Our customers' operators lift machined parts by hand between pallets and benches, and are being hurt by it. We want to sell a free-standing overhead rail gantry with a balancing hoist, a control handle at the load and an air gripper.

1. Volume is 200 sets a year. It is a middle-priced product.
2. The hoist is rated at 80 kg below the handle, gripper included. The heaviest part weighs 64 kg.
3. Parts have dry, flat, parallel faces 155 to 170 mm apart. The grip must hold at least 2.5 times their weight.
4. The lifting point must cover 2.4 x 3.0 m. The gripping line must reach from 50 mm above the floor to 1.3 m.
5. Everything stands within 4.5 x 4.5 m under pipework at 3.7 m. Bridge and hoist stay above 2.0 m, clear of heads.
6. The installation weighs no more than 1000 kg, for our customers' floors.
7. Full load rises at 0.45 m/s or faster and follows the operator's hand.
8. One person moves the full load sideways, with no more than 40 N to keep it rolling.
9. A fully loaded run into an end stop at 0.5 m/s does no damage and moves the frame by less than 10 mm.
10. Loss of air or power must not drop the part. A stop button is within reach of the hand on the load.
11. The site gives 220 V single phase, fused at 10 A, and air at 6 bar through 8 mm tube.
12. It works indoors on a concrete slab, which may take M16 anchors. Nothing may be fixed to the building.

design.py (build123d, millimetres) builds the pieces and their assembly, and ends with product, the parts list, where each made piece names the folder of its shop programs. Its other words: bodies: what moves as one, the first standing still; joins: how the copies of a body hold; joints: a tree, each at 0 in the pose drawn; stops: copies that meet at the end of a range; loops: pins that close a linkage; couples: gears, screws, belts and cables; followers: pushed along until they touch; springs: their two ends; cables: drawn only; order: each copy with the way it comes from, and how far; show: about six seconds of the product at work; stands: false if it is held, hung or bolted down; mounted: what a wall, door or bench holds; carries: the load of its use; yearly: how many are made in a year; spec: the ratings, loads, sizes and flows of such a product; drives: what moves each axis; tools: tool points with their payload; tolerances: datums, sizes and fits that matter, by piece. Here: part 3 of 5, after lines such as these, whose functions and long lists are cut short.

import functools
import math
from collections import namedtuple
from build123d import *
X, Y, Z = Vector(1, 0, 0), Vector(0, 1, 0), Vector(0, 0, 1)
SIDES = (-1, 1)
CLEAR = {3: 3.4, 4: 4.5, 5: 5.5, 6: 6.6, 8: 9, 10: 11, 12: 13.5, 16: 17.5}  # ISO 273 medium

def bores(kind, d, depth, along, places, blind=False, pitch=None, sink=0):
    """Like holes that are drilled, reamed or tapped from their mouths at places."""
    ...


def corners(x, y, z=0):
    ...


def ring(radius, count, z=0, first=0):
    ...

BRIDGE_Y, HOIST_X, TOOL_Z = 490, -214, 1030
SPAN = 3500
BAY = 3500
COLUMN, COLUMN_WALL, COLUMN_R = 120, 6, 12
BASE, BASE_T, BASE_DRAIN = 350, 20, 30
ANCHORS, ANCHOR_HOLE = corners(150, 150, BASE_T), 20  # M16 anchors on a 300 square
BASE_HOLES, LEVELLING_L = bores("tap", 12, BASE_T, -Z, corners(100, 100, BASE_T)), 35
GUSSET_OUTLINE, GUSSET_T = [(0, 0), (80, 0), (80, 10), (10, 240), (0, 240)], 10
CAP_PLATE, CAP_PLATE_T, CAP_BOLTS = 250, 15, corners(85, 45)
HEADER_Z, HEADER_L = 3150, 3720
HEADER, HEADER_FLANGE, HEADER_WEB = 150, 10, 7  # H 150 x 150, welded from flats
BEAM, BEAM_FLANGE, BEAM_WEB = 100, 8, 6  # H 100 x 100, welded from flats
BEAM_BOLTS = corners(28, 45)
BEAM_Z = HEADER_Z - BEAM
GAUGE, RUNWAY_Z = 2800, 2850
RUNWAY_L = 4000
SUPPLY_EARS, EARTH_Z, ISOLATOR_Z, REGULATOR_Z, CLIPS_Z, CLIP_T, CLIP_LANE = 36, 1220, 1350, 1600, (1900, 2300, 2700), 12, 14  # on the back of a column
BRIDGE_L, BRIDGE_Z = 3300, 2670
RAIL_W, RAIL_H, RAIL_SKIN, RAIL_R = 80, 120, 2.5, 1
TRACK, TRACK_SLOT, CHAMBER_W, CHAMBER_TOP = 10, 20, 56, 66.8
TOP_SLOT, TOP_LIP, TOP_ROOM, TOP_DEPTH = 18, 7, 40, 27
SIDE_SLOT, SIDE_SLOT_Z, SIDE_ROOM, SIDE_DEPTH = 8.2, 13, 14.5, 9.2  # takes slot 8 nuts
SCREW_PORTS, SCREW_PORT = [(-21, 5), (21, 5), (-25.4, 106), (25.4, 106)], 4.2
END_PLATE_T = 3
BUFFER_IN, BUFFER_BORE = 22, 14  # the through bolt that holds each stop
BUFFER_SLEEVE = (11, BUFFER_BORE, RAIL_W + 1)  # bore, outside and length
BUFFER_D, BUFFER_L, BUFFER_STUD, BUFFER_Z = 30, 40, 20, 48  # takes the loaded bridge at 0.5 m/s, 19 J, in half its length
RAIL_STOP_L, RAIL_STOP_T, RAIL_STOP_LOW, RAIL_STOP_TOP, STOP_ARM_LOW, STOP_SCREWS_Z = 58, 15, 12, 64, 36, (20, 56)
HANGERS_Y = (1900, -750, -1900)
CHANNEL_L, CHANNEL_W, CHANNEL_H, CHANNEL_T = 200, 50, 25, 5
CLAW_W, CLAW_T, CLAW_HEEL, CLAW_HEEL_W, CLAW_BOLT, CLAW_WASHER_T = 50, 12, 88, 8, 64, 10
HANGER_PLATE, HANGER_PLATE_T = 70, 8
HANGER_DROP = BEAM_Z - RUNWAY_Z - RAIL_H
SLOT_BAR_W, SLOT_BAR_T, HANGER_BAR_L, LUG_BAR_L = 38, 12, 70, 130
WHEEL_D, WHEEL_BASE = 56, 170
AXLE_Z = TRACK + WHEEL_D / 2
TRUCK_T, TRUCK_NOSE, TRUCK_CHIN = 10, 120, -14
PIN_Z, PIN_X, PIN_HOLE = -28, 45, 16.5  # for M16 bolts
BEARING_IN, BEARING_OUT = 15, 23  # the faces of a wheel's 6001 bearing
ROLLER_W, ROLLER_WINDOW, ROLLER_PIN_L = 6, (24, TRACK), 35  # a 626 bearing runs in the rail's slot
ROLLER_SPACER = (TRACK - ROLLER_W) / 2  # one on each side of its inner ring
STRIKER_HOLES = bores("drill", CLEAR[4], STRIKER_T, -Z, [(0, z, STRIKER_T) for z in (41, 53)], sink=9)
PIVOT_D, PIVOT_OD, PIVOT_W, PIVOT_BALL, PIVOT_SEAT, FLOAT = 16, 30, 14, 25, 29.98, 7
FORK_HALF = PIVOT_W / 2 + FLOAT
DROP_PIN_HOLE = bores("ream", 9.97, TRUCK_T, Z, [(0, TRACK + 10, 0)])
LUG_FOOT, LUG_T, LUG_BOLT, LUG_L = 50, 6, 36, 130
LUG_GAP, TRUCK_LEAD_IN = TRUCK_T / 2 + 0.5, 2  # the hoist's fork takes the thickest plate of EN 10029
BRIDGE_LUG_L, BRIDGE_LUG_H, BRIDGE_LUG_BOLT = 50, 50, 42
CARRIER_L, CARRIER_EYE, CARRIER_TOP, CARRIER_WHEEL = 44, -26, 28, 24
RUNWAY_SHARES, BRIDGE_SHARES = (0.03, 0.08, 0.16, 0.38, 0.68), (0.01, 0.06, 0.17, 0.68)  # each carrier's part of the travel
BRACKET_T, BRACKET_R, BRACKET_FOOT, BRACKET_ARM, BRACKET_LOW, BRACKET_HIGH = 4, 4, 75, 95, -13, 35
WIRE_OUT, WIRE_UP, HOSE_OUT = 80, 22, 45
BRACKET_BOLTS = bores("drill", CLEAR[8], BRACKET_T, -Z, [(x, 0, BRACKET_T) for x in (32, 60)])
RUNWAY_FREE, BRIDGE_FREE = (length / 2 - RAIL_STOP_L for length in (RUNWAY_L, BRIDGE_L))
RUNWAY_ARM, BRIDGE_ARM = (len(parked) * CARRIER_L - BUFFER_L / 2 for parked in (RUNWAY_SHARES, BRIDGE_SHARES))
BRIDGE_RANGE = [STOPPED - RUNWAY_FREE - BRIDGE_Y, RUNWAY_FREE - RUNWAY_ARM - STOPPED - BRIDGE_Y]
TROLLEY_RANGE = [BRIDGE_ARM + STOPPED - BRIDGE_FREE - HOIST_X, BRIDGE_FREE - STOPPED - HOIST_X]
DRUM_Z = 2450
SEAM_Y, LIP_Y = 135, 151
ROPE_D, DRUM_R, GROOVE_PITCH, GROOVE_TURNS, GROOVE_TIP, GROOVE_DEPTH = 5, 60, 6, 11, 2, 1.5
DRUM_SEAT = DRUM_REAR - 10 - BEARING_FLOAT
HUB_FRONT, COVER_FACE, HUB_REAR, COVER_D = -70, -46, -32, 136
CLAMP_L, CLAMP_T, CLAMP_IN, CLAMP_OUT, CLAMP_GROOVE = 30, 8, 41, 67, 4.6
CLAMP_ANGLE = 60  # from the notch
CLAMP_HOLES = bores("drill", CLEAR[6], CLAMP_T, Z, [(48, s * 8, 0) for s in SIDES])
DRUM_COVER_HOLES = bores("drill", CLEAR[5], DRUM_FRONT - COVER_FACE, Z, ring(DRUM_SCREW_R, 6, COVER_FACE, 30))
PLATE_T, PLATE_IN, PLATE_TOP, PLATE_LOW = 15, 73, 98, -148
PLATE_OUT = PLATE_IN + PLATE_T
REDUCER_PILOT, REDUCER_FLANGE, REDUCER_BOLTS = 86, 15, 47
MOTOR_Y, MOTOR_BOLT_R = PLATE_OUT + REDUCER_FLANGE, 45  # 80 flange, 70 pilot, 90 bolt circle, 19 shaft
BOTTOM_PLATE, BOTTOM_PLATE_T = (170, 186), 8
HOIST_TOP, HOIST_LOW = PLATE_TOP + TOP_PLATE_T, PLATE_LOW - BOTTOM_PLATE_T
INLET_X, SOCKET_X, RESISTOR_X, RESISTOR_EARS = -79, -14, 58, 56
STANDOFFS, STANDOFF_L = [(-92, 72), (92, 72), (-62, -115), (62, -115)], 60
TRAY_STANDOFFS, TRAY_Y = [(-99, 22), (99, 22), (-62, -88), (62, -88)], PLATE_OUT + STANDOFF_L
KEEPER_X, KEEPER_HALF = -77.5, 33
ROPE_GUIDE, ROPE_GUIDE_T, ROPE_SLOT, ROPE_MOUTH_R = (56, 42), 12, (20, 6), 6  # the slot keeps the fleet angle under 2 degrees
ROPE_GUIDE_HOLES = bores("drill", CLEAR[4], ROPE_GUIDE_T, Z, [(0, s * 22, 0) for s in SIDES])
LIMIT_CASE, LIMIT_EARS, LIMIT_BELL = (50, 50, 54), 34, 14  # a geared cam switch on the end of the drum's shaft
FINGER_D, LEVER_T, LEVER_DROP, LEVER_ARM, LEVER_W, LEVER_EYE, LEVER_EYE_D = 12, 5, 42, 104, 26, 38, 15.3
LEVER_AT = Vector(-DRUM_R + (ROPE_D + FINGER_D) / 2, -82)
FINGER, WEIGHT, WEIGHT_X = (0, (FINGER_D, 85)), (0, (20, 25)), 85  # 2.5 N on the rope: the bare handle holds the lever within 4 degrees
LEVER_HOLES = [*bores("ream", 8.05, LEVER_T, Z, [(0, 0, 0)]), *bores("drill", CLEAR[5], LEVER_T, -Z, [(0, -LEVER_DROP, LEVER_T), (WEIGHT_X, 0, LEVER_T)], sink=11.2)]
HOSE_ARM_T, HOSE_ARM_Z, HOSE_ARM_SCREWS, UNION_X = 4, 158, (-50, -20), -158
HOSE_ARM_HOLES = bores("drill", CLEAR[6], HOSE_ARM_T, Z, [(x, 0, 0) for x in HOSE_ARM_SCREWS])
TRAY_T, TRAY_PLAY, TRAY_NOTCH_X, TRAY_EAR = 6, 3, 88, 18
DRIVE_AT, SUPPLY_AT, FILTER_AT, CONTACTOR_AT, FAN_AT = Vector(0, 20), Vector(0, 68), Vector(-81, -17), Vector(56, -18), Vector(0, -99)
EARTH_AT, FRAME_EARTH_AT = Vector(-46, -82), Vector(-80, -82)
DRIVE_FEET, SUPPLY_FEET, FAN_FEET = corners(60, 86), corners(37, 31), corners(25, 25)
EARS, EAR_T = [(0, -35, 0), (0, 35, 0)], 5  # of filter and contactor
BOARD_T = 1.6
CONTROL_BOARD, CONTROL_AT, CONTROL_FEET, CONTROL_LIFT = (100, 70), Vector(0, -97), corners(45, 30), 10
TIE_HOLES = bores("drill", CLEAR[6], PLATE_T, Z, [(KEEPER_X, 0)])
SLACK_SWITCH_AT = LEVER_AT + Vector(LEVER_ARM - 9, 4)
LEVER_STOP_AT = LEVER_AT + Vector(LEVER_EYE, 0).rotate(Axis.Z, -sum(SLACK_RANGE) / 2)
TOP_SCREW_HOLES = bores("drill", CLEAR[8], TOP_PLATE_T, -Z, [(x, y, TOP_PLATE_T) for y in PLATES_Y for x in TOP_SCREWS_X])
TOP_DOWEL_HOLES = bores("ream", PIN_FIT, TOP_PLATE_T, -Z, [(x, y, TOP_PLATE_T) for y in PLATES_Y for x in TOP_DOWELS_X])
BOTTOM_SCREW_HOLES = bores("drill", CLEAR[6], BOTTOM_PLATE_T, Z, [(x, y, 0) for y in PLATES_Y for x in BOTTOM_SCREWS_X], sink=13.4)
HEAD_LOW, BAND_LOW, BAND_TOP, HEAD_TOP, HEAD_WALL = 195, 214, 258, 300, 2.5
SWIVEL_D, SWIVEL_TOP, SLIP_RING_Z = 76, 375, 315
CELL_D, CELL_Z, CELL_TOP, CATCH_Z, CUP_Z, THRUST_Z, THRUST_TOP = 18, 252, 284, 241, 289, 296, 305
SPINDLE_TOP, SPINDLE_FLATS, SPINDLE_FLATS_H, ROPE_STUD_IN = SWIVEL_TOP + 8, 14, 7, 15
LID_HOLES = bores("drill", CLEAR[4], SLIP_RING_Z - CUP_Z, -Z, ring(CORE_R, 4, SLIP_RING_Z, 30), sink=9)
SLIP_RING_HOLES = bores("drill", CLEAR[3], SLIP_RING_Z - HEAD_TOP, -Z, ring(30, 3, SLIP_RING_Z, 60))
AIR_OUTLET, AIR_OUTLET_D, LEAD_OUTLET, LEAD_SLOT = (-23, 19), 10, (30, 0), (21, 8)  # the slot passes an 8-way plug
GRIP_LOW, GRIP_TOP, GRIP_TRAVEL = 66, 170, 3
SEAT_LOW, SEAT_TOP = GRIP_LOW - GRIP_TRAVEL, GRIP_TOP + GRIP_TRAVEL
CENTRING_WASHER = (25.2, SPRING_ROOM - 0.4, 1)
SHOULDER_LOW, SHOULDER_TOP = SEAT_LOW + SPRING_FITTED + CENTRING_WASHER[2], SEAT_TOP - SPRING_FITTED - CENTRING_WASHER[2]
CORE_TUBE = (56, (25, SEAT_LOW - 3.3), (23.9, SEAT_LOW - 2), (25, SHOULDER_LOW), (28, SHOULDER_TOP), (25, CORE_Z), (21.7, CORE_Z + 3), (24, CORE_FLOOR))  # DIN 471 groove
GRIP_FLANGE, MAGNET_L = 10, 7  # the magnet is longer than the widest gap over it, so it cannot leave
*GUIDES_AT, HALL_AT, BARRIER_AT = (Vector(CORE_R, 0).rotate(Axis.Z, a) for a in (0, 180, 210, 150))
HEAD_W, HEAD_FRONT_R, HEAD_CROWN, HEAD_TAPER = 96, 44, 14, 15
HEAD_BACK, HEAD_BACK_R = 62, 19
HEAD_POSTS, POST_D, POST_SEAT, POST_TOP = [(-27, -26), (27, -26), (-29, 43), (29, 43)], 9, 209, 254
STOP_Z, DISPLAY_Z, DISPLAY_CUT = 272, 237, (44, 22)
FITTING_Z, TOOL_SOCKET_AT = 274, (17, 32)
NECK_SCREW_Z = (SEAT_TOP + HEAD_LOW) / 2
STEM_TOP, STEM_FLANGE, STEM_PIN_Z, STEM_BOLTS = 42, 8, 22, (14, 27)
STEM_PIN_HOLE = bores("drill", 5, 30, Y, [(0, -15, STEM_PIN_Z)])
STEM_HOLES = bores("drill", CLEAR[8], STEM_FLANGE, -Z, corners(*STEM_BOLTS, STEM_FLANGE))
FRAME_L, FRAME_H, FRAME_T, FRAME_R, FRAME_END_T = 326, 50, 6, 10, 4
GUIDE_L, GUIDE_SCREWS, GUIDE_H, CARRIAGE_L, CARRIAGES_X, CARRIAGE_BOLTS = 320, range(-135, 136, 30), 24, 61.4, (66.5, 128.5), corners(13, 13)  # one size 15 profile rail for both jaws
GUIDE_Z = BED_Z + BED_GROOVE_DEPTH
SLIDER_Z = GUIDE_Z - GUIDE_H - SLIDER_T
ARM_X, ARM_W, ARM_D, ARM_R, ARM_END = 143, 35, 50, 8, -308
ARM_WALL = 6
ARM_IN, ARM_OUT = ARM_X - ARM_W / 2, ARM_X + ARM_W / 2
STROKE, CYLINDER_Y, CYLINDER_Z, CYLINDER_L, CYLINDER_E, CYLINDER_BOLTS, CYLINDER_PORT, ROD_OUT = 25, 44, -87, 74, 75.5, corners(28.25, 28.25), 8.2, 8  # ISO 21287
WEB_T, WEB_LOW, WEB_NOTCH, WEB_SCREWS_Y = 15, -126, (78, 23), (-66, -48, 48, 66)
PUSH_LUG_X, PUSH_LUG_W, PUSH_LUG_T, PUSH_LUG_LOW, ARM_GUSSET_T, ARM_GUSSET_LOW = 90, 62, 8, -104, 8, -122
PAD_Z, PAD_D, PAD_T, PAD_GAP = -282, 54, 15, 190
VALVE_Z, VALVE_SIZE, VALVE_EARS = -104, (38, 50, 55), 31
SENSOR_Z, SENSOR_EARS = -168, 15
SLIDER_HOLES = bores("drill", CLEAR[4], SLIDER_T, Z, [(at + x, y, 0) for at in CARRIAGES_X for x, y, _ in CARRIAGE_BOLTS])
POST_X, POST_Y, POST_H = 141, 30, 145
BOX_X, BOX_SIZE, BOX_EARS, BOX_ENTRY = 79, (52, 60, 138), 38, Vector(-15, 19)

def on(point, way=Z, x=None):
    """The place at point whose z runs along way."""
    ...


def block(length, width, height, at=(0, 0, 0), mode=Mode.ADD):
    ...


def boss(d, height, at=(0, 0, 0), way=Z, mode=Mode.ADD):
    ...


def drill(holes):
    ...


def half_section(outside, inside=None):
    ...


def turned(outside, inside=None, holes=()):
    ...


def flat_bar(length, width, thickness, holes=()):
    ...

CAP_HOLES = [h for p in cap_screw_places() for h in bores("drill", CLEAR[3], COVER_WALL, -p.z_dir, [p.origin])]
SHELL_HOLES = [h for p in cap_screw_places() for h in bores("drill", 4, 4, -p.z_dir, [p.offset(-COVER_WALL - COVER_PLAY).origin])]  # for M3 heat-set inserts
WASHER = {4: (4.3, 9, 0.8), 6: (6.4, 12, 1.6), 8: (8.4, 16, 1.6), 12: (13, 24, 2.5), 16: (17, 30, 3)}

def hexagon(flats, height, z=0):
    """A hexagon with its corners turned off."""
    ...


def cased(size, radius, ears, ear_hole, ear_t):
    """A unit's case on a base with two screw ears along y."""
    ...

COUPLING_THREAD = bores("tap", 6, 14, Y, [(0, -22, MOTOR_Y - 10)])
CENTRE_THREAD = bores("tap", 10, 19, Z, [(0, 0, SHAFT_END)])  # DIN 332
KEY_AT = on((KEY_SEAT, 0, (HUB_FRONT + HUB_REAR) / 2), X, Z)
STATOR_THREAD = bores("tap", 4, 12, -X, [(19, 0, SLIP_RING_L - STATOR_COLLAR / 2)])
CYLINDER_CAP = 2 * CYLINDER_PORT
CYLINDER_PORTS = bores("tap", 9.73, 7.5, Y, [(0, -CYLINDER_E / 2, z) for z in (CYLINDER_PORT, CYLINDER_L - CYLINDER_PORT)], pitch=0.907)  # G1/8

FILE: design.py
def make_jaw_valve():
    with BuildPart() as valve:
        cased(VALVE_SIZE, 3, VALVE_EARS, CLEAR[4], 3)
        for z in (18, 36):
            with BuildSketch(Plane.XY.offset(z)):
                Rectangle(*VALVE_SIZE[:2])
                RectangleRounded(VALVE_SIZE[0] - 2, VALVE_SIZE[1] - 2, 2, mode=Mode.SUBTRACT)
            extrude(amount=1, mode=Mode.SUBTRACT)
        for y in (-10, 10):
            boss(11, 7, (VALVE_SIZE[0] / 2, y, 27), X)
        drill(VALVE_THREAD + GAUGE_PORT)
    return valve.part


def make_pressure_switch():
    with BuildPart() as switch:
        revolve(half_section((-4, (5, 0), (12, 22))), Axis.Z)
        hexagon(13, 5)
    return switch.part


VALVE_THREAD = bores("tap", 16, 8, -Y, [(0, VALVE_SIZE[1] / 2, 42)], pitch=1.5)
GAUGE_PORT = bores("tap", 5, 6, X, [(-VALVE_SIZE[0] / 2, -10, 27)])  # on the clamping line, behind its check valve
BOX_THREAD = bores("tap", 16, 3, -Z, [(0, 0, BOX_SIZE[2])], pitch=1.5)
ENTRY_THREADS = [bores("tap", 12, 3, -Z, [BOX_ENTRY * s + Z * BOX_SIZE[2]], pitch=1.5) for s in (1, -1)]  # of the right and the left box
BUTTON_THREADS = bores("tap", 16, 3, -X, [(BOX_SIZE[0] / 2, 0, z) for z in (88, 116)], pitch=1)


def make_work_sensor():
    return flat_bar(20, 40, 11, bores("drill", 3.2, 11, Z, [(0, s * SENSOR_EARS, 0) for s in SIDES]))


def make_arm_plug():
    with BuildPart() as plug:
        for inset, height in ((0, -5), (ARM_WALL, 12)):
            with BuildSketch():
                RectangleRounded(ARM_W - 2 * inset, ARM_D - 2 * inset, ARM_R - inset)
            extrude(amount=height)
    return plug.part


def make_button_box(entry):
    with BuildPart() as box:
        cased(BOX_SIZE, 5, BOX_EARS, CLEAR[5], 3)
        fillet(box.edges().group_by(Axis.Z)[-1], 2)
        block(*[size - 6 for size in BOX_SIZE], (0, 0, 3), Mode.SUBTRACT)
        drill(BOX_THREAD + BUTTON_THREADS + entry)
    return box.part


def make_push_button():
    return turned((-26, (14, -15), (16, 0), (22, 4), (16, 7)))


# ================================================================ Units to their makers' data sheets
THIN_SECTION_BEARING_D = 80  # bore
THIN_SECTION_BEARING_OD = 100  # outer diameter
THIN_SECTION_BEARING_B = 10  # width
THIN_SECTION_BEARING_PITCH = 90.0  # balls' circle
THIN_SECTION_BEARING_BALL = 5.0  # ball diameter, about
THIN_SECTION_BEARING_N = 33  # balls, about
THIN_SECTION_BEARING_LIP = 93.0  # outer ring's inner diameter at the top; wider where angular contact leaves the shoulder off


def thin_section_bearing_helper(bore, outer, lip):  # a ring with the balls' groove; lip is the diameter next to the balls at the top
    with BuildPart() as ring:
        with BuildSketch(Plane.XZ):
            with Locations(((bore + outer) / 4, THIN_SECTION_BEARING_B / 2)):
                Rectangle((outer - bore) / 2, THIN_SECTION_BEARING_B)
            chamfer(vertices(), THIN_SECTION_BEARING_B * 0.04)
            with Locations((THIN_SECTION_BEARING_PITCH / 2, THIN_SECTION_BEARING_B / 2)):
                Circle(THIN_SECTION_BEARING_BALL * 0.52, mode=Mode.SUBTRACT)
                Rectangle(lip - THIN_SECTION_BEARING_PITCH, THIN_SECTION_BEARING_B / 2, align=(Align.CENTER, Align.MIN), mode=Mode.SUBTRACT)
        revolve(axis=Axis.Z)
    return ring.part


def make_thin_section_bearing_outer_ring():
    return thin_section_bearing_helper(THIN_SECTION_BEARING_PITCH + THIN_SECTION_BEARING_BALL * 0.6, THIN_SECTION_BEARING_OD, THIN_SECTION_BEARING_LIP)


def make_thin_section_bearing_inner_ring():
    return thin_section_bearing_helper(THIN_SECTION_BEARING_D, THIN_SECTION_BEARING_PITCH - THIN_SECTION_BEARING_BALL * 0.6, THIN_SECTION_BEARING_PITCH + THIN_SECTION_BEARING_BALL * 0.6)


def make_thin_section_bearing_balls():
    with BuildPart() as balls:
        with BuildSketch(Plane.XZ):  # the cage, open towards the bottom
            with Locations((THIN_SECTION_BEARING_PITCH / 2, THIN_SECTION_BEARING_B / 2 + THIN_SECTION_BEARING_BALL * 0.2)):
                Rectangle(THIN_SECTION_BEARING_BALL * 0.35, THIN_SECTION_BEARING_BALL * 0.8)
        revolve(axis=Axis.Z)
        with Locations((0, 0, THIN_SECTION_BEARING_B / 2)):
            with PolarLocations(THIN_SECTION_BEARING_PITCH / 2, THIN_SECTION_BEARING_N):
                Sphere(THIN_SECTION_BEARING_BALL / 2)
    return balls.part


THRUST_BALL_BEARING_BORE = 17  # bore of the shaft washer
THRUST_BALL_BEARING_OD = 30  # outside diameter of the housing washer
THRUST_BALL_BEARING_H = 9  # height
THRUST_BALL_BEARING_HB = 18  # bore of the housing washer, clear of the shaft
THRUST_BALL_BEARING_R = 0.3  # smallest corner radius of the washers
THRUST_BALL_BEARING_BALL = 4.762  # ball diameter
THRUST_BALL_BEARING_N = 13  # balls


def thrust_ball_bearing_helper(bore, outside):
    with BuildPart() as washer:
        Cylinder(outside / 2, (THRUST_BALL_BEARING_H - 0.55 * THRUST_BALL_BEARING_BALL) / 2, align=(Align.CENTER, Align.CENTER, Align.MIN))
        Cylinder(bore / 2, THRUST_BALL_BEARING_H, mode=Mode.SUBTRACT)
        fillet(washer.edges().filter_by(GeomType.CIRCLE).group_by(Axis.Z)[0], THRUST_BALL_BEARING_R)
        with Locations((0, 0, THRUST_BALL_BEARING_H / 2 + 0.02 * THRUST_BALL_BEARING_BALL - 0.02)):
            Torus((THRUST_BALL_BEARING_BORE + THRUST_BALL_BEARING_OD) / 4, 0.52 * THRUST_BALL_BEARING_BALL, mode=Mode.SUBTRACT)  # the groove that the balls run in
    return washer.part


def make_thrust_ball_bearing_housing_washer():
    return thrust_ball_bearing_helper(THRUST_BALL_BEARING_HB, THRUST_BALL_BEARING_OD)


def make_thrust_ball_bearing_balls():
    with BuildPart() as balls:
        Cylinder((THRUST_BALL_BEARING_BORE + THRUST_BALL_BEARING_OD) / 4 + 0.58 * THRUST_BALL_BEARING_BALL, 0.35 * THRUST_BALL_BEARING_BALL)  # the cage
        Cylinder((THRUST_BALL_BEARING_BORE + THRUST_BALL_BEARING_OD) / 4 - 0.58 * THRUST_BALL_BEARING_BALL, THRUST_BALL_BEARING_H, mode=Mode.SUBTRACT)
        with PolarLocations((THRUST_BALL_BEARING_BORE + THRUST_BALL_BEARING_OD) / 4, THRUST_BALL_BEARING_N):
            Sphere(THRUST_BALL_BEARING_BALL / 2)
    return Pos(0, 0, THRUST_BALL_BEARING_H / 2) * balls.part


def make_thrust_ball_bearing_shaft_washer():
    return Location((0, 0, THRUST_BALL_BEARING_H), (180, 0, 0)) * thrust_ball_bearing_helper(THRUST_BALL_BEARING_BORE, THRUST_BALL_BEARING_OD - 0.2)


EMERGENCY_STOP_D = 16  # threaded body in the hole
EMERGENCY_STOP_COLLAR = 20  # collar diameter
EMERGENCY_STOP_COLLAR_H = 5  # collar height
EMERGENCY_STOP_HEAD = 30  # mushroom head diameter
EMERGENCY_STOP_HEAD_H = 14  # head height
EMERGENCY_STOP_RISE = 27  # head's top above the panel, without a key
EMERGENCY_STOP_TRAVEL = 4  # travel to the latch
EMERGENCY_STOP_KEY_D = 0  # lock barrel in the head, 0 for twist release
EMERGENCY_STOP_PANEL = 2
EMERGENCY_STOP_MAX_PANEL = 3.5  # thickest panel
EMERGENCY_STOP_NUT = 20  # fixing ring diameter
EMERGENCY_STOP_NUT_H = 4  # fixing ring height
EMERGENCY_STOP_DEEP = 28  # depth behind the panel's front, without solder tabs
EMERGENCY_STOP_BLOCK_W = 8.8  # width of one contact block
EMERGENCY_STOP_BLOCK_L = 17.8  # length of the contact blocks
EMERGENCY_STOP_BLOCKS = 2  # contact blocks side by side
EMERGENCY_STOP_SCREW = 0  # head of a terminal screw, turned from behind (0: solder tabs)
EMERGENCY_STOP_TERM_W = 2.8  # solder tab's width (0: screw terminals)
EMERGENCY_STOP_TERM_T = 0.5  # solder tab's thickness
EMERGENCY_STOP_TERM_L = 6  # solder tab's length


def make_emergency_stop_body():
    with BuildPart() as body:
        Cylinder(EMERGENCY_STOP_COLLAR / 2, EMERGENCY_STOP_COLLAR_H, align=(Align.CENTER, Align.CENTER, Align.MIN))
        fillet(body.edges().group_by(Axis.Z)[-1], 1.2)
        Cylinder(EMERGENCY_STOP_D / 2, EMERGENCY_STOP_MAX_PANEL + EMERGENCY_STOP_NUT_H + 2, rotation=(180, 0, 0), align=(Align.CENTER, Align.CENTER, Align.MIN))
        with Locations((0, 0, EMERGENCY_STOP_COLLAR_H)):
            Cylinder(0.41 * EMERGENCY_STOP_D + 0.15, 2 * EMERGENCY_STOP_TRAVEL + 2, mode=Mode.SUBTRACT)  # the head's stem slides here
    return body.part


def make_emergency_stop_head():
    with BuildPart() as head:
        with Locations((0, 0, EMERGENCY_STOP_RISE - EMERGENCY_STOP_HEAD_H / 2)):
            Cylinder(EMERGENCY_STOP_HEAD / 2, EMERGENCY_STOP_HEAD_H)
        fillet(head.edges().group_by(Axis.Z)[-1], 0.5 * EMERGENCY_STOP_HEAD_H)
        fillet(head.edges().group_by(Axis.Z)[0], 1.5)
        with Locations((0, 0, EMERGENCY_STOP_COLLAR_H - 0.8)):
            Cylinder(0.41 * EMERGENCY_STOP_D, EMERGENCY_STOP_RISE - EMERGENCY_STOP_COLLAR_H - 2, align=(Align.CENTER, Align.CENTER, Align.MIN))
        if EMERGENCY_STOP_KEY_D:
            with Locations((0, 0, EMERGENCY_STOP_RISE - 1)):
                Cylinder(EMERGENCY_STOP_KEY_D / 2, 5, align=(Align.CENTER, Align.CENTER, Align.MIN))
            with Locations((0, 0, EMERGENCY_STOP_RISE + 4)):
                Box(2, 0.55 * EMERGENCY_STOP_KEY_D, 6, mode=Mode.SUBTRACT)  # keyway
        else:
            with BuildSketch(Plane.XY.offset(EMERGENCY_STOP_RISE)):  # arrows that show the way to turn
                for a in (0, 120, 240):
                    SlotArc(CenterArc((0, 0), 0.19 * EMERGENCY_STOP_HEAD, a, 60), 0.035 * EMERGENCY_STOP_HEAD)
                    with Locations(Location((0.19 * EMERGENCY_STOP_HEAD * math.cos(math.radians(a)), 0.19 * EMERGENCY_STOP_HEAD * math.sin(math.radians(a)), 0), (0, 0, a + 30))):
                        RegularPolygon(0.07 * EMERGENCY_STOP_HEAD, 3)
            extrude(amount=-0.7, mode=Mode.SUBTRACT)
    return head.part


def make_emergency_stop_nut():
    with BuildPart() as nut:
        with Locations((0, 0, -EMERGENCY_STOP_PANEL - EMERGENCY_STOP_NUT_H / 2)):
            Cylinder(EMERGENCY_STOP_NUT / 2, EMERGENCY_STOP_NUT_H)
            with PolarLocations(EMERGENCY_STOP_NUT / 2, 12):
                Cylinder(0.05 * EMERGENCY_STOP_NUT, EMERGENCY_STOP_NUT_H, mode=Mode.SUBTRACT)
            Cylinder(EMERGENCY_STOP_D / 2, EMERGENCY_STOP_NUT_H, mode=Mode.SUBTRACT)
    return nut.part

def make_emergency_stop_contacts():
    top = -EMERGENCY_STOP_MAX_PANEL - EMERGENCY_STOP_NUT_H - 2
    with BuildPart() as contacts:
        with Locations((0, 0, top - 3)):
            Box(EMERGENCY_STOP_COLLAR, EMERGENCY_STOP_COLLAR, 6)  # coupling on the body's end
        fillet(contacts.edges().filter_by(Axis.Z), 2)
        with Locations((0, 0, (top - 6 - EMERGENCY_STOP_DEEP) / 2)):
            with GridLocations(EMERGENCY_STOP_BLOCK_W, 0, EMERGENCY_STOP_BLOCKS, 1):
                Box(EMERGENCY_STOP_BLOCK_W - 0.3, EMERGENCY_STOP_BLOCK_L, EMERGENCY_STOP_DEEP + top - 6)
        if EMERGENCY_STOP_SCREW:
            with GridLocations(EMERGENCY_STOP_BLOCK_W, EMERGENCY_STOP_BLOCK_L, EMERGENCY_STOP_BLOCKS, 2):
                with Locations((0, 0, 8 - EMERGENCY_STOP_DEEP)):
                    Box(4.5, 12, 4.5, mode=Mode.SUBTRACT)  # the wire goes in at the block's end
            with GridLocations(EMERGENCY_STOP_BLOCK_W, EMERGENCY_STOP_BLOCK_L - 10, EMERGENCY_STOP_BLOCKS, 2):
                with Locations((0, 0, -EMERGENCY_STOP_DEEP)):
                    Cylinder(EMERGENCY_STOP_SCREW / 2 + 0.5, 6, mode=Mode.SUBTRACT)
                with Locations((0, 0, 2.2 - EMERGENCY_STOP_DEEP)):
                    Cylinder(EMERGENCY_STOP_SCREW / 2, 2.4)  # terminal screw, sunk
                with Locations((0, 0, 1 - EMERGENCY_STOP_DEEP)):
                    Box(EMERGENCY_STOP_SCREW, 1, 1.6, mode=Mode.SUBTRACT)
        else:
            with Locations((0, 0, -EMERGENCY_STOP_DEEP - EMERGENCY_STOP_TERM_L / 2)):
                with GridLocations(EMERGENCY_STOP_BLOCK_W, EMERGENCY_STOP_BLOCK_L - 1.6 * EMERGENCY_STOP_TERM_W, EMERGENCY_STOP_BLOCKS, 2):
                    Box(EMERGENCY_STOP_TERM_W, EMERGENCY_STOP_TERM_T, EMERGENCY_STOP_TERM_L)
    return contacts.part


COMPACT_CYLINDER_E = 75.5  # body, both ways
COMPACT_CYLINDER_LEN = 74  # body length
COMPACT_CYLINDER_TG = 56.5  # fixing holes apart, both ways
COMPACT_CYLINDER_RT = 8  # thread in both ends of the fixing holes
COMPACT_CYLINDER_THRU = 6.8  # fixing hole between the threads, for a long screw one size smaller
COMPACT_CYLINDER_ROD = 16  # rod diameter
COMPACT_CYLINDER_AF = 13  # across the rod's flats
COMPACT_CYLINDER_WH = 8  # rod's shoulder before the body, rod in
COMPACT_CYLINDER_KD = 10  # rod's thread
COMPACT_CYLINDER_DEEP = 16  # depth of the rod's inside thread, 0 if outside
COMPACT_CYLINDER_STUD = 0  # length of the rod's outside thread, 0 if inside
COMPACT_CYLINDER_EE = 9.73  # air port's thread diameter: M5 or G1/8 (9.73)
COMPACT_CYLINDER_PL = 8.2  # ports from the body's ends
COMPACT_CYLINDER_SEAT = 12  # centring hole in the rear face, 2 deep


def make_compact_cylinder_body():
    cap, half = 2 * COMPACT_CYLINDER_PL, COMPACT_CYLINDER_E / 2
    corners = [(x, y) for x in (-COMPACT_CYLINDER_TG / 2, COMPACT_CYLINDER_TG / 2) for y in (-COMPACT_CYLINDER_TG / 2, COMPACT_CYLINDER_TG / 2)]
    low, high = (Align.CENTER, Align.CENTER, Align.MIN), (Align.CENTER, Align.CENTER, Align.MAX)
    with BuildPart() as body:
        for z, side, height in ((0, COMPACT_CYLINDER_E, cap), (cap, COMPACT_CYLINDER_E - 0.6, COMPACT_CYLINDER_LEN - 2 * cap), (COMPACT_CYLINDER_LEN - cap, COMPACT_CYLINDER_E, cap)):  # cap, barrel, cap
            with BuildSketch(Plane.XY.offset(z)):
                RectangleRounded(side, side, 0.1 * COMPACT_CYLINDER_E)
            extrude(amount=height)
        with BuildSketch(Plane.XY.offset(cap)):  # T-grooves for sensors, on three sides of the barrel
            with Locations((half - 1, 0), (1 - half, 0)):
                Rectangle(3, 5.2)
            with Locations((half - 3.4, 0), (3.4 - half, 0)):
                Rectangle(2.2, 6.4)
            with Locations((0, half - 1)):
                Rectangle(5.2, 3)
            with Locations((0, half - 3.4)):
                Rectangle(6.4, 2.2)
        extrude(amount=COMPACT_CYLINDER_LEN - 2 * cap, mode=Mode.SUBTRACT)
        with Locations(*[(x, y, 0) for x, y in corners]):
            Cylinder(COMPACT_CYLINDER_THRU / 2, COMPACT_CYLINDER_LEN, align=low, mode=Mode.SUBTRACT)
            Cylinder(COMPACT_CYLINDER_RT / 2, 2 * COMPACT_CYLINDER_RT, align=low, mode=Mode.SUBTRACT)
        with Locations(*[(x, y, COMPACT_CYLINDER_LEN) for x, y in corners]):
            Cylinder(COMPACT_CYLINDER_RT / 2, 2 * COMPACT_CYLINDER_RT, align=high, mode=Mode.SUBTRACT)
        with Locations(*[Location((0, -half, z), (90, 0, 0)) for z in (COMPACT_CYLINDER_PL, COMPACT_CYLINDER_LEN - COMPACT_CYLINDER_PL)]):
            Cylinder(COMPACT_CYLINDER_EE / 2, 4.5 if COMPACT_CYLINDER_EE == 5 else 7.5, align=high, mode=Mode.SUBTRACT)  # air ports
        Cylinder(COMPACT_CYLINDER_SEAT / 2, 2, align=low, mode=Mode.SUBTRACT)
        with Locations((0, 0, COMPACT_CYLINDER_LEN)):
            Cylinder(COMPACT_CYLINDER_ROD / 2 + 0.1, COMPACT_CYLINDER_LEN - cap, align=high, mode=Mode.SUBTRACT)
            Cylinder(COMPACT_CYLINDER_ROD / 2 + 2, 1, align=high, mode=Mode.SUBTRACT)  # the rod seal's seat
    return body.part


def make_compact_cylinder_rod():
    top = COMPACT_CYLINDER_LEN + COMPACT_CYLINDER_WH
    low, high = (Align.CENTER, Align.CENTER, Align.MIN), (Align.CENTER, Align.CENTER, Align.MAX)
    with BuildPart() as rod:
        with Locations((0, 0, top)):
            Cylinder(COMPACT_CYLINDER_ROD / 2, top - 2 * COMPACT_CYLINDER_PL - 0.5, align=high)
        chamfer(rod.faces().sort_by(Axis.Z)[-1].edges(), 0.5)
        with Locations((COMPACT_CYLINDER_AF / 2 + 5, 0, top), (-COMPACT_CYLINDER_AF / 2 - 5, 0, top)):
            Box(10, COMPACT_CYLINDER_ROD, COMPACT_CYLINDER_WH - 1, align=high, mode=Mode.SUBTRACT)  # flats for a spanner
        with Locations((0, 0, top)):
            if COMPACT_CYLINDER_STUD:
                Cylinder(COMPACT_CYLINDER_KD / 2, COMPACT_CYLINDER_STUD, align=low)
            else:
                Cylinder(COMPACT_CYLINDER_KD / 2, COMPACT_CYLINDER_DEEP, align=high, mode=Mode.SUBTRACT)
    return rod.part


INTERNAL_CIRCLIP_T = 1.2  # ring thickness
INTERNAL_CIRCLIP_LUG = 4.8  # height of the lugs, across the ring
INTERNAL_CIRCLIP_B = 2.9  # ring's width opposite the gap
INTERNAL_CIRCLIP_HOLE = 2  # plier holes
INTERNAL_CIRCLIP_GROOVE = 29.4  # groove diameter
INTERNAL_CIRCLIP_GAP = 5.4  # gap between the lugs, fitted


def make_internal_circlip_ring():
    outer = INTERNAL_CIRCLIP_GROOVE / 2  # it presses on the groove's floor
    reach, across = outer - INTERNAL_CIRCLIP_LUG + INTERNAL_CIRCLIP_HOLE, INTERNAL_CIRCLIP_GAP / 2 + INTERNAL_CIRCLIP_HOLE  # a plier hole from the middle of the ring, and of the gap
    turn = math.asin(across / reach)
    with BuildPart() as ring:
        with BuildSketch() as flat:
            Circle(outer + INTERNAL_CIRCLIP_B)
            with Locations((0, -0.2 * INTERNAL_CIRCLIP_B)):
                Circle(outer - 0.8 * INTERNAL_CIRCLIP_B, mode=Mode.SUBTRACT)  # off centre: the ring thins towards its lugs
            with Locations(Location((0, 0, 0), (0, 0, math.degrees(turn)))):
                with Locations((-INTERNAL_CIRCLIP_GAP / 4, -outer)):
                    Rectangle(2 * INTERNAL_CIRCLIP_HOLE + INTERNAL_CIRCLIP_GAP / 2, 2 * INTERNAL_CIRCLIP_LUG)
            mirror(about=Plane.YZ)
            Circle(outer, mode=Mode.INTERSECT)
            Rectangle(INTERNAL_CIRCLIP_GAP, 2 * outer, align=(Align.CENTER, Align.MAX), mode=Mode.SUBTRACT)
            fillet(flat.vertices(), 0.2 * INTERNAL_CIRCLIP_B)
            with Locations(*[(side * across, -reach * math.cos(turn)) for side in (-1, 1)]):
                Circle(INTERNAL_CIRCLIP_HOLE / 2, mode=Mode.SUBTRACT)  # for the pliers
        extrude(amount=INTERNAL_CIRCLIP_T)
    return ring.part


# ================================================================ Places
def upright(y):
    """A plate that stands across y: its x is x, its y is up, and its thickness runs to the front."""
    return Location(Plane.XZ.offset(-y))


def each(frames, *places):
    return [frame * place for frame in frames for place in places]


def at_points(frame, points, way=Z, shift=(0, 0, 0)):
    return [frame * on(Vector(p) + shift, way) for p in points]


def heads(frame, holes, lift=0):
    """Screws that go into holes from their mouths."""
    return [frame * on(h.at - h.along * lift, -h.along) for h in holes]


QUARTER, HALF_TURN = Rot(0, 0, 90), Rot(0, 0, 180)
BOTH_WAYS = (Location(), HALF_TURN)
FEET = [Pos(p) for p in corners(SPAN / 2, BAY / 2)]
HEADERS = [Pos(0, s * BAY / 2, HEADER_Z) for s in SIDES]
BEAMS = [Pos(s * GAUGE / 2, 0, BEAM_Z) * QUARTER for s in SIDES]
HEADER_BOLTS = each(FEET, *[Pos(x, y, HEADER_Z) for x, y, _ in CAP_BOLTS])
CROSSINGS = each([Pos(p) for p in corners(GAUGE / 2, BAY / 2, HEADER_Z)], *[Pos(p) for p in BEAM_BOLTS])
HANGERS = [Pos(s * GAUGE / 2, y, BEAM_Z) for s in SIDES for y in HANGERS_Y]
CLAWS = each(HANGERS, *BOTH_WAYS)
RUNWAYS = [Pos(s * GAUGE / 2, 0, RUNWAY_Z) * QUARTER for s in SIDES]
BRIDGE = Pos(0, BRIDGE_Y, BRIDGE_Z)
RAIL_ENDS = [frame * turn * Pos(length / 2, 0, 0) for frame, length in zip([*RUNWAYS, BRIDGE], (RUNWAY_L, RUNWAY_L, BRIDGE_L)) for turn in BOTH_WAYS[::-1]]
BUFFERS = [frame * on((s * (length / 2 - BUFFER_IN), 0, AXLE_Z), -Y) for frame, length in zip([*RUNWAYS, BRIDGE], (RUNWAY_L, RUNWAY_L, BRIDGE_L)) for s in SIDES]
STOP_ARMS = (0, RUNWAY_ARM, 0, RUNWAY_ARM, BRIDGE_ARM, 0)
STOP_NAMES = {0: "End stop", RUNWAY_ARM: "Runway stop", BRIDGE_ARM: "Bridge stop"}
TRUCKS = [*each(RUNWAYS, Pos(BRIDGE_Y, 0, 0)), BRIDGE * Pos(HOIST_X, 0, 0)]
AXLES = each(TRUCKS, *[Pos(s * WHEEL_BASE / 2, 0, 0) for s in SIDES])
WHEELS = each(AXLES, *[on(Z * AXLE_Z, s * Y) for s in SIDES])
SADDLES = [BRIDGE * Pos(s * GAUGE / 2, 0, RAIL_H) for s in SIDES]
PINS = each(TRUCKS[2:], *[on((s * PIN_X, -LUG_GAP - LUG_T, PIN_Z), -Y) for s in SIDES])
PIVOTS = each(TRUCKS[:2], on(Z * PIN_Z, -Y))
STRIKERS = each(each(TRUCKS, *BOTH_WAYS[::-1]), Location(Plane.YZ.offset(TRUCK_NOSE)))
RUNWAY_CARRIERS = [RUNWAYS[0] * Pos(RUNWAY_FREE - (k + 0.5) * CARRIER_L - share * BRIDGE_RANGE[1], 0, 0) for k, share in enumerate(RUNWAY_SHARES)]
BRIDGE_CARRIERS = [BRIDGE * Pos((k + 0.5) * CARRIER_L - BRIDGE_FREE - share * TROLLEY_RANGE[0], 0, 0) for k, share in enumerate(BRIDGE_SHARES)]
RUNWAY_SIDE = -GAUGE / 2 - RAIL_W / 2
BRACKETS = [*[on((RUNWAY_SIDE, y, RUNWAY_Z + SIDE_SLOT_Z), -X, -Y) for y in (RUNWAY_FREE, BRACKET_FOOT - RUNWAY_FREE)],
            *[BRIDGE * on((x, RAIL_W / 2, SIDE_SLOT_Z), Y, -X) for x in (BRIDGE_FREE, BRACKET_FOOT - BRIDGE_FREE)]]
WIRE_STUDS = [frame * on((BRACKET_T / 2 - s * 14, WIRE_UP, WIRE_OUT), s * X) for frame, s in zip(BRACKETS, (1, -1, 1, -1))]
COLUMN_BACK = FEET[2] * on(Y * COLUMN / 2, Y, Z)  # x is the height
JUNCTION, REGULATOR = each([COLUMN_BACK], Pos(ISOLATOR_Z, 0), Pos(REGULATOR_Z, 0))
CLIPS = each([COLUMN_BACK], *[Pos(z, 0) for z in CLIPS_Z])
SLOT_BOLTS = each(BRACKETS, *[Pos(h.at.X, 0) for h in BRACKET_BOLTS])

HOIST = Pos(HOIST_X, BRIDGE_Y, DRUM_Z)
HOIST_ENDS = each([HOIST], *BOTH_WAYS)
SHAFT = HOIST * on((0, 0, 0), Y)
HUB = SHAFT * HALF_TURN
CLAMP = HUB * Rot(0, 0, CLAMP_ANGLE) * Pos(0, 0, COVER_FACE - CLAMP_T)
MOTOR = SHAFT * Pos(0, 0, MOTOR_Y)
TOP, BOTTOM = HOIST * Pos(0, 0, PLATE_TOP), HOIST * Pos(0, 0, HOIST_LOW)
FRONT, REAR, TRAY = HOIST * upright(-PLATE_IN), HOIST * upright(PLATE_OUT), HOIST * upright(-TRAY_Y)
GUIDE_SEAT = BOTTOM * Pos(-DRUM_R, 0, -ROPE_GUIDE_T)
EARTHS = [TRAY * on(EARTH_AT, -Z, -X), FRONT * Pos(FRAME_EARTH_AT + Z * PLATE_T), COLUMN_BACK * on(X * EARTH_Z, Z, -Y)]
KEEPER_AXIS = HOIST * on(X * KEEPER_X, Y)
LIMIT_SWITCH = SHAFT * on(-Z * PLATE_OUT, -Z)
LEVER = FRONT * Pos(LEVER_AT) * Pos(0, 0, -LEVER_T - 0.5)
HOSE_ARM = HOIST * Pos(0, 0, HOSE_ARM_Z) * upright(LUG_GAP + LUG_T + HOSE_ARM_T)
CONTROL = HOIST * on((CONTROL_AT.X, PLATE_OUT + CONTROL_LIFT, CONTROL_AT.Y), Y, -X)

TOOL = Pos(HOIST_X - DRUM_R, BRIDGE_Y, TOOL_Z)
STOP = TOOL * on((0, HEAD_BACK, STOP_Z), Y)
FITTING = TOOL * on((-HEAD_W / 2, AIR_OUTLET[1], FITTING_Z), -X, -Y)
TOOL_SOCKET = TOOL * on((*TOOL_SOCKET_AT, HEAD_LOW), -Z)
SHOULDERS = each([TOOL], on(Z * SHOULDER_LOW, -Z), Pos(0, 0, SHOULDER_TOP))
HALVES = each([TOOL], *BOTH_WAYS)
CYLINDERS = each(HALVES, on((-WEB_T / 2 - CYLINDER_L, CYLINDER_Y, CYLINDER_Z), X, Z))
VALVES = each(HALVES, on((ARM_OUT, 0, VALVE_Z), X))
SENSORS = each(HALVES, on((ARM_OUT, 0, SENSOR_Z), X))
PADS = each(HALVES, on(Z * PAD_Z, X))
BOXES = each(HALVES, Pos(BOX_X, 0, 0))
POSTS = each([TOOL], *[Pos(s * POST_X, POST_Y, 0) for s in SIDES])
AIR_ELBOWS = each(CYLINDERS, *[on(h.at, -Y, way) for h, way in zip(CYLINDER_PORTS, (Vector(-1, 0, 2).normalized(), Z))])
CONDUIT_ELBOWS = [on(p.position, Z, -Y) for p in [*each(BOXES, Pos(BOX_THREAD[0].at)), *each(VALVES, Pos(VALVE_THREAD[0].at))]]
ENTRIES = [box * Pos(entry[0].at) for box, entry in zip(BOXES, ENTRY_THREADS)]
BRANCHES = [TOOL * Pos(-12, -66, 165) * Rot(0, 6.5, 0), TOOL * Pos(105, -120, -54) * Rot(0, 15, 0)]
ROLLER_PARTS = ["Guide bearing inner ring", "Guide bearing outer ring"]
PIVOT_PARTS = ["Pivot bearing inner ring", "Pivot bearing outer ring"]
LIMIT_PARTS = ["Limit switch case", "Limit switch shaft"]
DRUM_BEARING_PARTS = [f"Drum bearing {part}" for part in ("inner ring", "balls", "outer ring")]
THRUST_PARTS = [f"Thrust bearing {part}" for part in ("housing washer", "balls", "shaft washer")]

AT = {
    "Base plate": FEET,
    "Column": each(FEET, Pos(0, 0, BASE_T)),
    "Gusset": each(FEET, *[Rot(0, 0, a) * Pos(COLUMN / 2, 0, BASE_T) * upright(GUSSET_T / 2) for a in range(0, 360, 90)]),
    "Cap plate": each(FEET, Pos(0, 0, HEADER_Z - CAP_PLATE_T)),
    "Floor anchor": each(FEET, *[Pos(x, y, 0) for x, y, _ in ANCHORS]),
    "Anchor washer": each(FEET, *[Pos(p) for p in ANCHORS]),
    "Anchor nut": each(FEET, *[Pos(x, y, z + WASHER[16][2]) for x, y, z in ANCHORS]),
    "Levelling screw": each(FEET, *[Pos(h.at.X, h.at.Y, LEVELLING_L) for h in BASE_HOLES]),
    "Levelling nut": each(FEET, *[Pos(h.at) for h in BASE_HOLES]),
    "Header lower flange": HEADERS,
    "Header web": each(HEADERS, Pos(0, 0, HEADER_FLANGE)),
    "Header upper flange": each(HEADERS, Pos(0, 0, HEADER - HEADER_FLANGE)),
    "Header bolt": each(HEADER_BOLTS, on(-Z * CAP_PLATE_T, -Z)),
    "Header washer": each(HEADER_BOLTS, Pos(0, 0, HEADER_FLANGE)),
    "Header nut": each(HEADER_BOLTS, Pos(0, 0, HEADER_FLANGE + WASHER[16][2])),
    "Beam lower flange": BEAMS,
    "Beam web": each(BEAMS, Pos(0, 0, BEAM_FLANGE)),
    "Beam upper flange": each(BEAMS, Pos(0, 0, BEAM - BEAM_FLANGE)),
    "Beam bolt": each(CROSSINGS, on(-Z * BEAM_FLANGE, -Z)),
    "Beam washer": each(CROSSINGS, Pos(0, 0, HEADER_FLANGE)),
    "Beam nut": each(CROSSINGS, Pos(0, 0, HEADER_FLANGE + WASHER[12][2])),
    "Hanger channel": each(HANGERS, Pos(0, 0, -CHANNEL_H)),
    "Hanger bolt": each(HANGERS, Pos(0, 0, CHANNEL_T - CHANNEL_H)),
    "Hanger spacer": each(HANGERS, Pos(0, 0, HANGER_PLATE_T - HANGER_DROP)),
    "Hanger plate": each(HANGERS, Pos(0, 0, -HANGER_DROP)),
    "Hanger slot bar": each(HANGERS, Pos(0, 0, -HANGER_DROP - TOP_LIP - SLOT_BAR_T) * QUARTER),
    "Hanger claw": each(CLAWS, on((CLAW_HEEL, 0, CLAW_T + BEAM_FLANGE), -Z, -Y)),
    "Claw washer": each(CLAWS, on((CLAW_BOLT, 0, -CHANNEL_H), -Z)),
    "Claw bolt": each(CLAWS, Pos(CLAW_BOLT, 0, CLAW_T + BEAM_FLANGE)),
    "Claw nut": each(CLAWS, on((CLAW_BOLT, 0, -CHANNEL_H - CLAW_WASHER_T), -Z)),
    "Runway": RUNWAYS,
    "Bridge": [BRIDGE],
    "Rail end plate": each(RAIL_ENDS, Location(Plane.YZ)),
    "End plate screw": each(RAIL_ENDS, *[on((END_PLATE_T, y, z), X) for y, z in SCREW_PORTS]),
    **{name: [end * HALF_TURN * upright(RAIL_STOP_T / 2) for end, arm in zip(RAIL_ENDS, STOP_ARMS) if arm == length] for length, name in STOP_NAMES.items()},
    "Rail stop screw": each(RAIL_ENDS, *[on((END_PLATE_T, 0, z), X) for z in STOP_SCREWS_Z]),
    "Buffer": [end * on((-RAIL_STOP_L - arm, 0, BUFFER_Z), -X) for end, arm in zip(RAIL_ENDS, STOP_ARMS)],
    "Buffer sleeve": BUFFERS,
    "Buffer bolt": each(BUFFERS, Pos(0, 0, BUFFER_SLEEVE[2] / 2)),
    "Buffer nut": each(BUFFERS, on(-Z * BUFFER_SLEEVE[2] / 2, -Z)),
    "Truck plate": each(TRUCKS, upright(TRUCK_T / 2)),
    "Striker": STRIKERS,
    "Striker screw": [p for striker in STRIKERS for p in heads(striker, STRIKER_HOLES)],
    "Axle": each(AXLES, on(Z * AXLE_Z, Y)),
    "Wheel": WHEELS,
    "Wheel bearing inner ring": each(WHEELS, Pos(0, 0, BEARING_IN)),
    "Wheel bearing outer ring": each(WHEELS, Pos(0, 0, BEARING_IN)),
    "Wheel circlip": each(WHEELS, Pos(0, 0, BEARING_OUT)),
    "Wheel bore circlip": each(WHEELS, Pos(0, 0, BEARING_OUT)),
    **dict.fromkeys(ROLLER_PARTS, each(AXLES, Pos(0, 0, ROLLER_SPACER))),
    "Roller spacer": each(AXLES, Location(), Pos(0, 0, TRACK - ROLLER_SPACER)),
    "Roller pin": each(AXLES, on(Z * (TRUCK_CHIN + ROLLER_PIN_L), -Z)),
    "Drop pin": each(TRUCKS, on((0, -20, DROP_PIN_HOLE[0].at.Y), Y)),
    "Bridge lug": each(SADDLES, *[Rot(0, 0, a) * Pos(0, FORK_HALF, 0) for a in (90, -90)]),
    "Lug slot bar": each(SADDLES, Pos(0, 0, -TOP_LIP - SLOT_BAR_T)),
    "Bridge lug bolt": each(SADDLES, *[Pos(s * BRIDGE_LUG_BOLT, 0, LUG_T) for s in SIDES]),
    **dict.fromkeys(PIVOT_PARTS, PIVOTS),
    "Pivot spacer": each(PIVOTS[:1], *[on(Z * s * PIVOT_W / 2, s * Z) for s in SIDES]),
    "Pivot pin": each(PIVOTS, Pos(0, 0, -FORK_HALF - LUG_T)),
    "Pivot washer": each(PIVOTS, on(-Z * (FORK_HALF + LUG_T), -Z)),
    "Pivot nut": each(PIVOTS, on(-Z * (FORK_HALF + LUG_T + WASHER[12][2]), -Z)),
    "Truck bolt": PINS,
    "Truck nut": each(PINS, on(-Z * 2 * (LUG_GAP + LUG_T), -Z)),
    "Festoon carrier": RUNWAY_CARRIERS + BRIDGE_CARRIERS,
    "Wire bracket": BRACKETS,
    "Hose grommet": each(BRACKETS[::3], on(Z * HOSE_OUT, X)),
    "Wire stud": WIRE_STUDS,
    "Wire nut": each(WIRE_STUDS, Pos(0, 0, 14 + BRACKET_T / 2), on(Z * (14 - BRACKET_T / 2), -Z)),
    "Isolator box": [JUNCTION],
    "Filter regulator": [REGULATOR],
    "Column screw": each([JUNCTION, REGULATOR], *[Pos(0, s * SUPPLY_EARS, BRACKET_T) for s in SIDES]),
    "Cable clip": CLIPS,
    "Clip screw": each(CLIPS, Pos(0, 0, CLIP_T)),
    "Slot nut": each(SLOT_BOLTS, Pos(0, 0, -RAIL_SKIN)),
    "Slot bolt": each(SLOT_BOLTS, Pos(0, 0, BRACKET_T)),

    "Hoist shell": HOIST_ENDS,
    "Hoist end cap": HOIST_ENDS,
    "Shell insert": [p for end in HOIST_ENDS for p in heads(end, SHELL_HOLES)],
    "Cap screw": [p for end in HOIST_ENDS for p in heads(end, CAP_HOLES)],
    "Motor plate": [REAR],
    "Bearing plate": [FRONT],
    "Top plate": [TOP],
    "Bottom plate": [BOTTOM],
    "Top plate screw": heads(TOP, TOP_SCREW_HOLES),
    "Frame dowel": heads(TOP, TOP_DOWEL_HOLES, -22),
    "Bottom plate screw": heads(BOTTOM, BOTTOM_SCREW_HOLES),
    "Hoist lug": each(HOIST_ENDS, Pos(0, LUG_GAP, HOIST_TOP)),
    "Hoist lug bolt": at_points(HOIST, corners(PIN_X, LUG_BOLT, HOIST_TOP + LUG_T)),
    "Hoist lug nut": at_points(TOP, corners(PIN_X, LUG_BOLT), -Z),
    "Hose arm": [HOSE_ARM],
    "Hose arm screw": heads(HOSE_ARM, HOSE_ARM_HOLES),
    "Air union": [HOSE_ARM * Pos(UNION_X, 0, HOSE_ARM_T)],
    "Air union nut": [HOSE_ARM * on(X * UNION_X, -Z)],
    "Reducer shell": [SHAFT],
    "Reducer carrier": [HUB],
    "Reducer coupling": [SHAFT],
    "Reducer screw": at_points(SHAFT, corners(REDUCER_BOLTS, REDUCER_BOLTS, MOTOR_Y)),
    "Motor stator": [MOTOR],
    "Motor rotor": [MOTOR],
    "Motor brake": [MOTOR],
    "Motor encoder": [MOTOR],
    "Motor screw": at_points(MOTOR, ring(MOTOR_BOLT_R, 4, 9, 45)),
    "Coupling screw": heads(SHAFT, COUPLING_THREAD, -0.5),
    "Drum": [SHAFT],
    "Drum cover": [HUB],
    "Drum key": [HUB * KEY_AT],
    "Drum screw": heads(HUB, DRUM_COVER_HOLES),
    **dict.fromkeys(DRUM_BEARING_PARTS, [SHAFT * Pos(0, 0, DRUM_SEAT)]),
    "End bearing inner ring": [SHAFT * on(Z * HUB_FRONT, -Z)],
    "End bearing outer ring": [SHAFT * on(Z * HUB_FRONT, -Z)],
    "Shaft circlip": [SHAFT * on(Z * (HUB_FRONT - 15), -Z)],
    "Rope clamp": [CLAMP],
    "Rope clamp screw": heads(CLAMP, CLAMP_HOLES),
    "Keeper rod": [KEEPER_AXIS],
    "Keeper roller": [KEEPER_AXIS],
    "Keeper circlip": [KEEPER_AXIS * on(s * KEEPER_HALF * Z, s * Z) for s in SIDES],
    "Rope guide": [GUIDE_SEAT],
    "Rope guide screw": heads(GUIDE_SEAT, ROPE_GUIDE_HOLES),
    **dict.fromkeys(LIMIT_PARTS, [LIMIT_SWITCH]),
    "Limit drive screw": heads(SHAFT, CENTRE_THREAD),
    "Limit switch screw": at_points(LIMIT_SWITCH, [(0, s * LIMIT_EARS, 4) for s in SIDES]),
    "Tie screw": [*heads(REAR, TIE_HOLES), *at_points(FRONT, [h.at for h in TIE_HOLES], shift=Z * PLATE_T)],
    "Slack lever": [LEVER],
    "Slack finger": [LEVER * on(-Y * LEVER_DROP, -Z)],
    "Slack weight": [LEVER * on(X * WEIGHT_X, -Z)],
    "Lever screw": heads(LEVER, LEVER_HOLES[1:]),
    "Lever pivot screw": [FRONT * on(LEVER_AT, -Z)],
    "Lever stop pin": [FRONT * on(LEVER_STOP_AT + Z * 13, -Z)],
    "Proximity switch": [FRONT * Pos(SLACK_SWITCH_AT + Z)],
    "Switch nut": [FRONT * Pos(SLACK_SWITCH_AT + Z * PLATE_T)],
    "Shell standoff": [*at_points(FRONT, STANDOFFS, shift=Z * PLATE_T), *at_points(REAR, STANDOFFS, -Z)],
    "Tray standoff": at_points(FRONT, TRAY_STANDOFFS, shift=Z * PLATE_T),
    "Tray screw": at_points(TRAY, TRAY_STANDOFFS, shift=Z * TRAY_T),
    "Shell washer": [p for end in HOIST_ENDS for p in at_points(end * upright(-LIP_Y), STANDOFFS)],
    "Shell screw": [p for end in HOIST_ENDS for p in at_points(end * upright(-LIP_Y - WASHER[6][2]), STANDOFFS)],
    "Electronics tray": [TRAY],
    "Servo drive": [TRAY * Pos(DRIVE_AT + Z * TRAY_T)],
    "Power supply": [TRAY * on(SUPPLY_AT, -Z)],
    "Mains filter": [TRAY * on(FILTER_AT, -Z)],
    "Contactor": [TRAY * on(CONTACTOR_AT, -Z)],
    "Fan": [TRAY * on(FAN_AT, -Z)],
    "Earth terminal": EARTHS,
    "Earth screw": each(EARTHS, Pos(0, 0, 0.8)),
    "Unit screw": [*at_points(TRAY, DRIVE_FEET, shift=DRIVE_AT + Z * (TRAY_T + 4)), *[p for at in (FILTER_AT, CONTACTOR_AT) for p in at_points(TRAY, EARS, -Z, at - Z * EAR_T)]],
    "Supply screw": at_points(TRAY, SUPPLY_FEET, shift=SUPPLY_AT + Z * TRAY_T),
    "Fan screw": at_points(TRAY, FAN_FEET, -Z, FAN_AT - Z * 25),
    "Braking resistor": [BOTTOM * Pos(RESISTOR_X, 0, BOTTOM_PLATE_T)],
    "Resistor screw": at_points(BOTTOM, [(RESISTOR_X, s * RESISTOR_EARS, BOTTOM_PLATE_T + 2) for s in SIDES]),
    "Control board": [CONTROL],
    "Board standoff": at_points(CONTROL, CONTROL_FEET, shift=-Z * CONTROL_LIFT),
    "Board screw": at_points(CONTROL, CONTROL_FEET, shift=Z * BOARD_T),
    **dict.fromkeys(("Mains inlet", "Mains coupler"), [HOIST * Pos(INLET_X, 0, HOIST_TOP)]),
    "Coil socket": [BOTTOM * on(X * SOCKET_X, -Z)],
    "Coil plug": [BOTTOM * on(X * SOCKET_X, -Z)],

    "Rope stud": [TOOL * Pos(0, 0, SPINDLE_TOP - ROPE_STUD_IN)],
    "Rope lock nut": [TOOL * Pos(0, 0, SPINDLE_TOP)],
    **{name: [TOOL] for name in ("Swivel lid", "Swivel cup", "Spindle", "Cell housing", "Core tube", "Load rod", "Neck", "Grip sleeve",
                                 "Head top", "Head band", "Head base", "Tool stem", "Gripper frame", "Rail bed")},
    "Lid screw": heads(TOOL, LID_HOLES),
    "Swivel bush": [TOOL * Pos(0, 0, THRUST_TOP)],
    **dict.fromkeys(THRUST_PARTS, [TOOL * on(Z * THRUST_TOP, -Z)]),
    "Slip ring stator": [TOOL * Pos(0, 0, SLIP_RING_Z)],
    "Slip ring rotor": [TOOL * Pos(0, 0, SLIP_RING_Z)],
    "Slip ring screw": at_points(TOOL, [(h.at.X, h.at.Y, HEAD_TOP - HEAD_WALL) for h in SLIP_RING_HOLES], -Z),
    "Slip ring set screw": heads(TOOL * Pos(0, 0, SLIP_RING_Z), STATOR_THREAD, -1.015),
    "Rod bush": [TOOL * Pos(0, 0, CORE_TUBE[0])],
    "Load cell": [TOOL * Pos(0, 0, CELL_Z)],
    "Catch pin": [TOOL * on((-22.5, 0, CATCH_Z), X)],
    **dict.fromkeys(("Tool socket", "Tool socket nut", "Tool plug"), [TOOL_SOCKET]),
    "Head screw": at_points(TOOL, HEAD_POSTS, -Z, Z * POST_SEAT),
    "Head insert": at_points(TOOL, HEAD_POSTS, -Z, Z * POST_TOP),
    "Handle board": [TOOL * Pos(0, 0, BAND_LOW)],
    "Stop switch": [STOP],
    "Stop button": [STOP],
    "Stop switch nut": [STOP * Pos(0, 0, EMERGENCY_STOP_PANEL - HEAD_WALL)],
    "Stop contacts": [STOP],
    "Display": [TOOL * on((0, HEAD_BACK + 1, DISPLAY_Z), Y)],
    "Side fitting": [FITTING],
    "Side fitting nut": [FITTING * on(-Z * HEAD_WALL, -Z)],
    "Neck set screw": [TOOL * on((0, 22.5, NECK_SCREW_Z), Y)],

    "Hall probe": [TOOL * Pos(HALL_AT + Z * SEAT_TOP)],
    "Light barrier": [TOOL * Pos(BARRIER_AT + Z * SEAT_TOP)],
    "Grip guide pin": at_points(TOOL, GUIDES_AT, -Z, Z * (SEAT_TOP + 10)),
    "Grip magnet": [TOOL * Pos(HALL_AT + Z * (GRIP_TOP - MAGNET_L))],
    "Centring washer": SHOULDERS,
    "Grip spring": each(SHOULDERS, Pos(0, 0, CENTRING_WASHER[2])),
    "Reflector": [TOOL * Pos(BARRIER_AT + Z * (GRIP_LOW + GRIP_FLANGE))],
    "Spring seat washer": [TOOL * on(Z * SEAT_LOW, -Z)],
    "Grip circlip": [TOOL * on(Z * (SEAT_LOW - 2), -Z)],

    "Stem pin": heads(TOOL, STEM_PIN_HOLE, -30),
    "Stem lock nut": [TOOL * Pos(0, 0, STEM_TOP)],
    "Stem bolt": heads(TOOL, STEM_HOLES),
    "Stem nut": at_points(TOOL, corners(*STEM_BOLTS, -FRAME_T), -Z),
    "Frame end": each(HALVES, Location(Plane.YZ.offset(FRAME_L / 2))),
    "Cylinder web": [TOOL * Location(Plane.YZ.offset(-WEB_T / 2))],
    "Web screw": at_points(TOOL, [(0, y, 0) for y in WEB_SCREWS_Y]),
    "Guide rail": [TOOL * on(Z * GUIDE_Z, -Z)],
    "Guide carriage": each(HALVES, *[on((x, 0, GUIDE_Z), -Z) for x in CARRIAGES_X]),
    "Guide screw": at_points(TOOL, [(x, 0, GUIDE_Z - 9.7) for x in GUIDE_SCREWS], -Z),
    "Slider plate": each(HALVES, Pos(0, 0, SLIDER_Z)),
    "Slider screw": [p for half in HALVES for p in heads(half * Pos(0, 0, SLIDER_Z), SLIDER_HOLES)],
    "Gripper arm": each(HALVES, Pos(ARM_X, 0, 0)),
    "Arm gusset": each(HALVES, upright(ARM_GUSSET_T / 2)),
    "Push lug": each(HALVES, Location(Plane.YZ.offset(PUSH_LUG_X))),
    "Arm plug": each(HALVES, Pos(ARM_X, 0, ARM_END)),
    "Cylinder body": CYLINDERS,
    "Piston rod": each(CYLINDERS, Pos(0, 0, STROKE)),
    "Cylinder screw": each(CYLINDERS, *[Pos(x, y, CYLINDER_L + WEB_T) for x, y, _ in CYLINDER_BOLTS]),
    "Reed switch": each(CYLINDERS, Pos(4.5 - CYLINDER_E / 2, 0, CYLINDER_CAP + 1) * QUARTER),
    "Air elbow": AIR_ELBOWS,
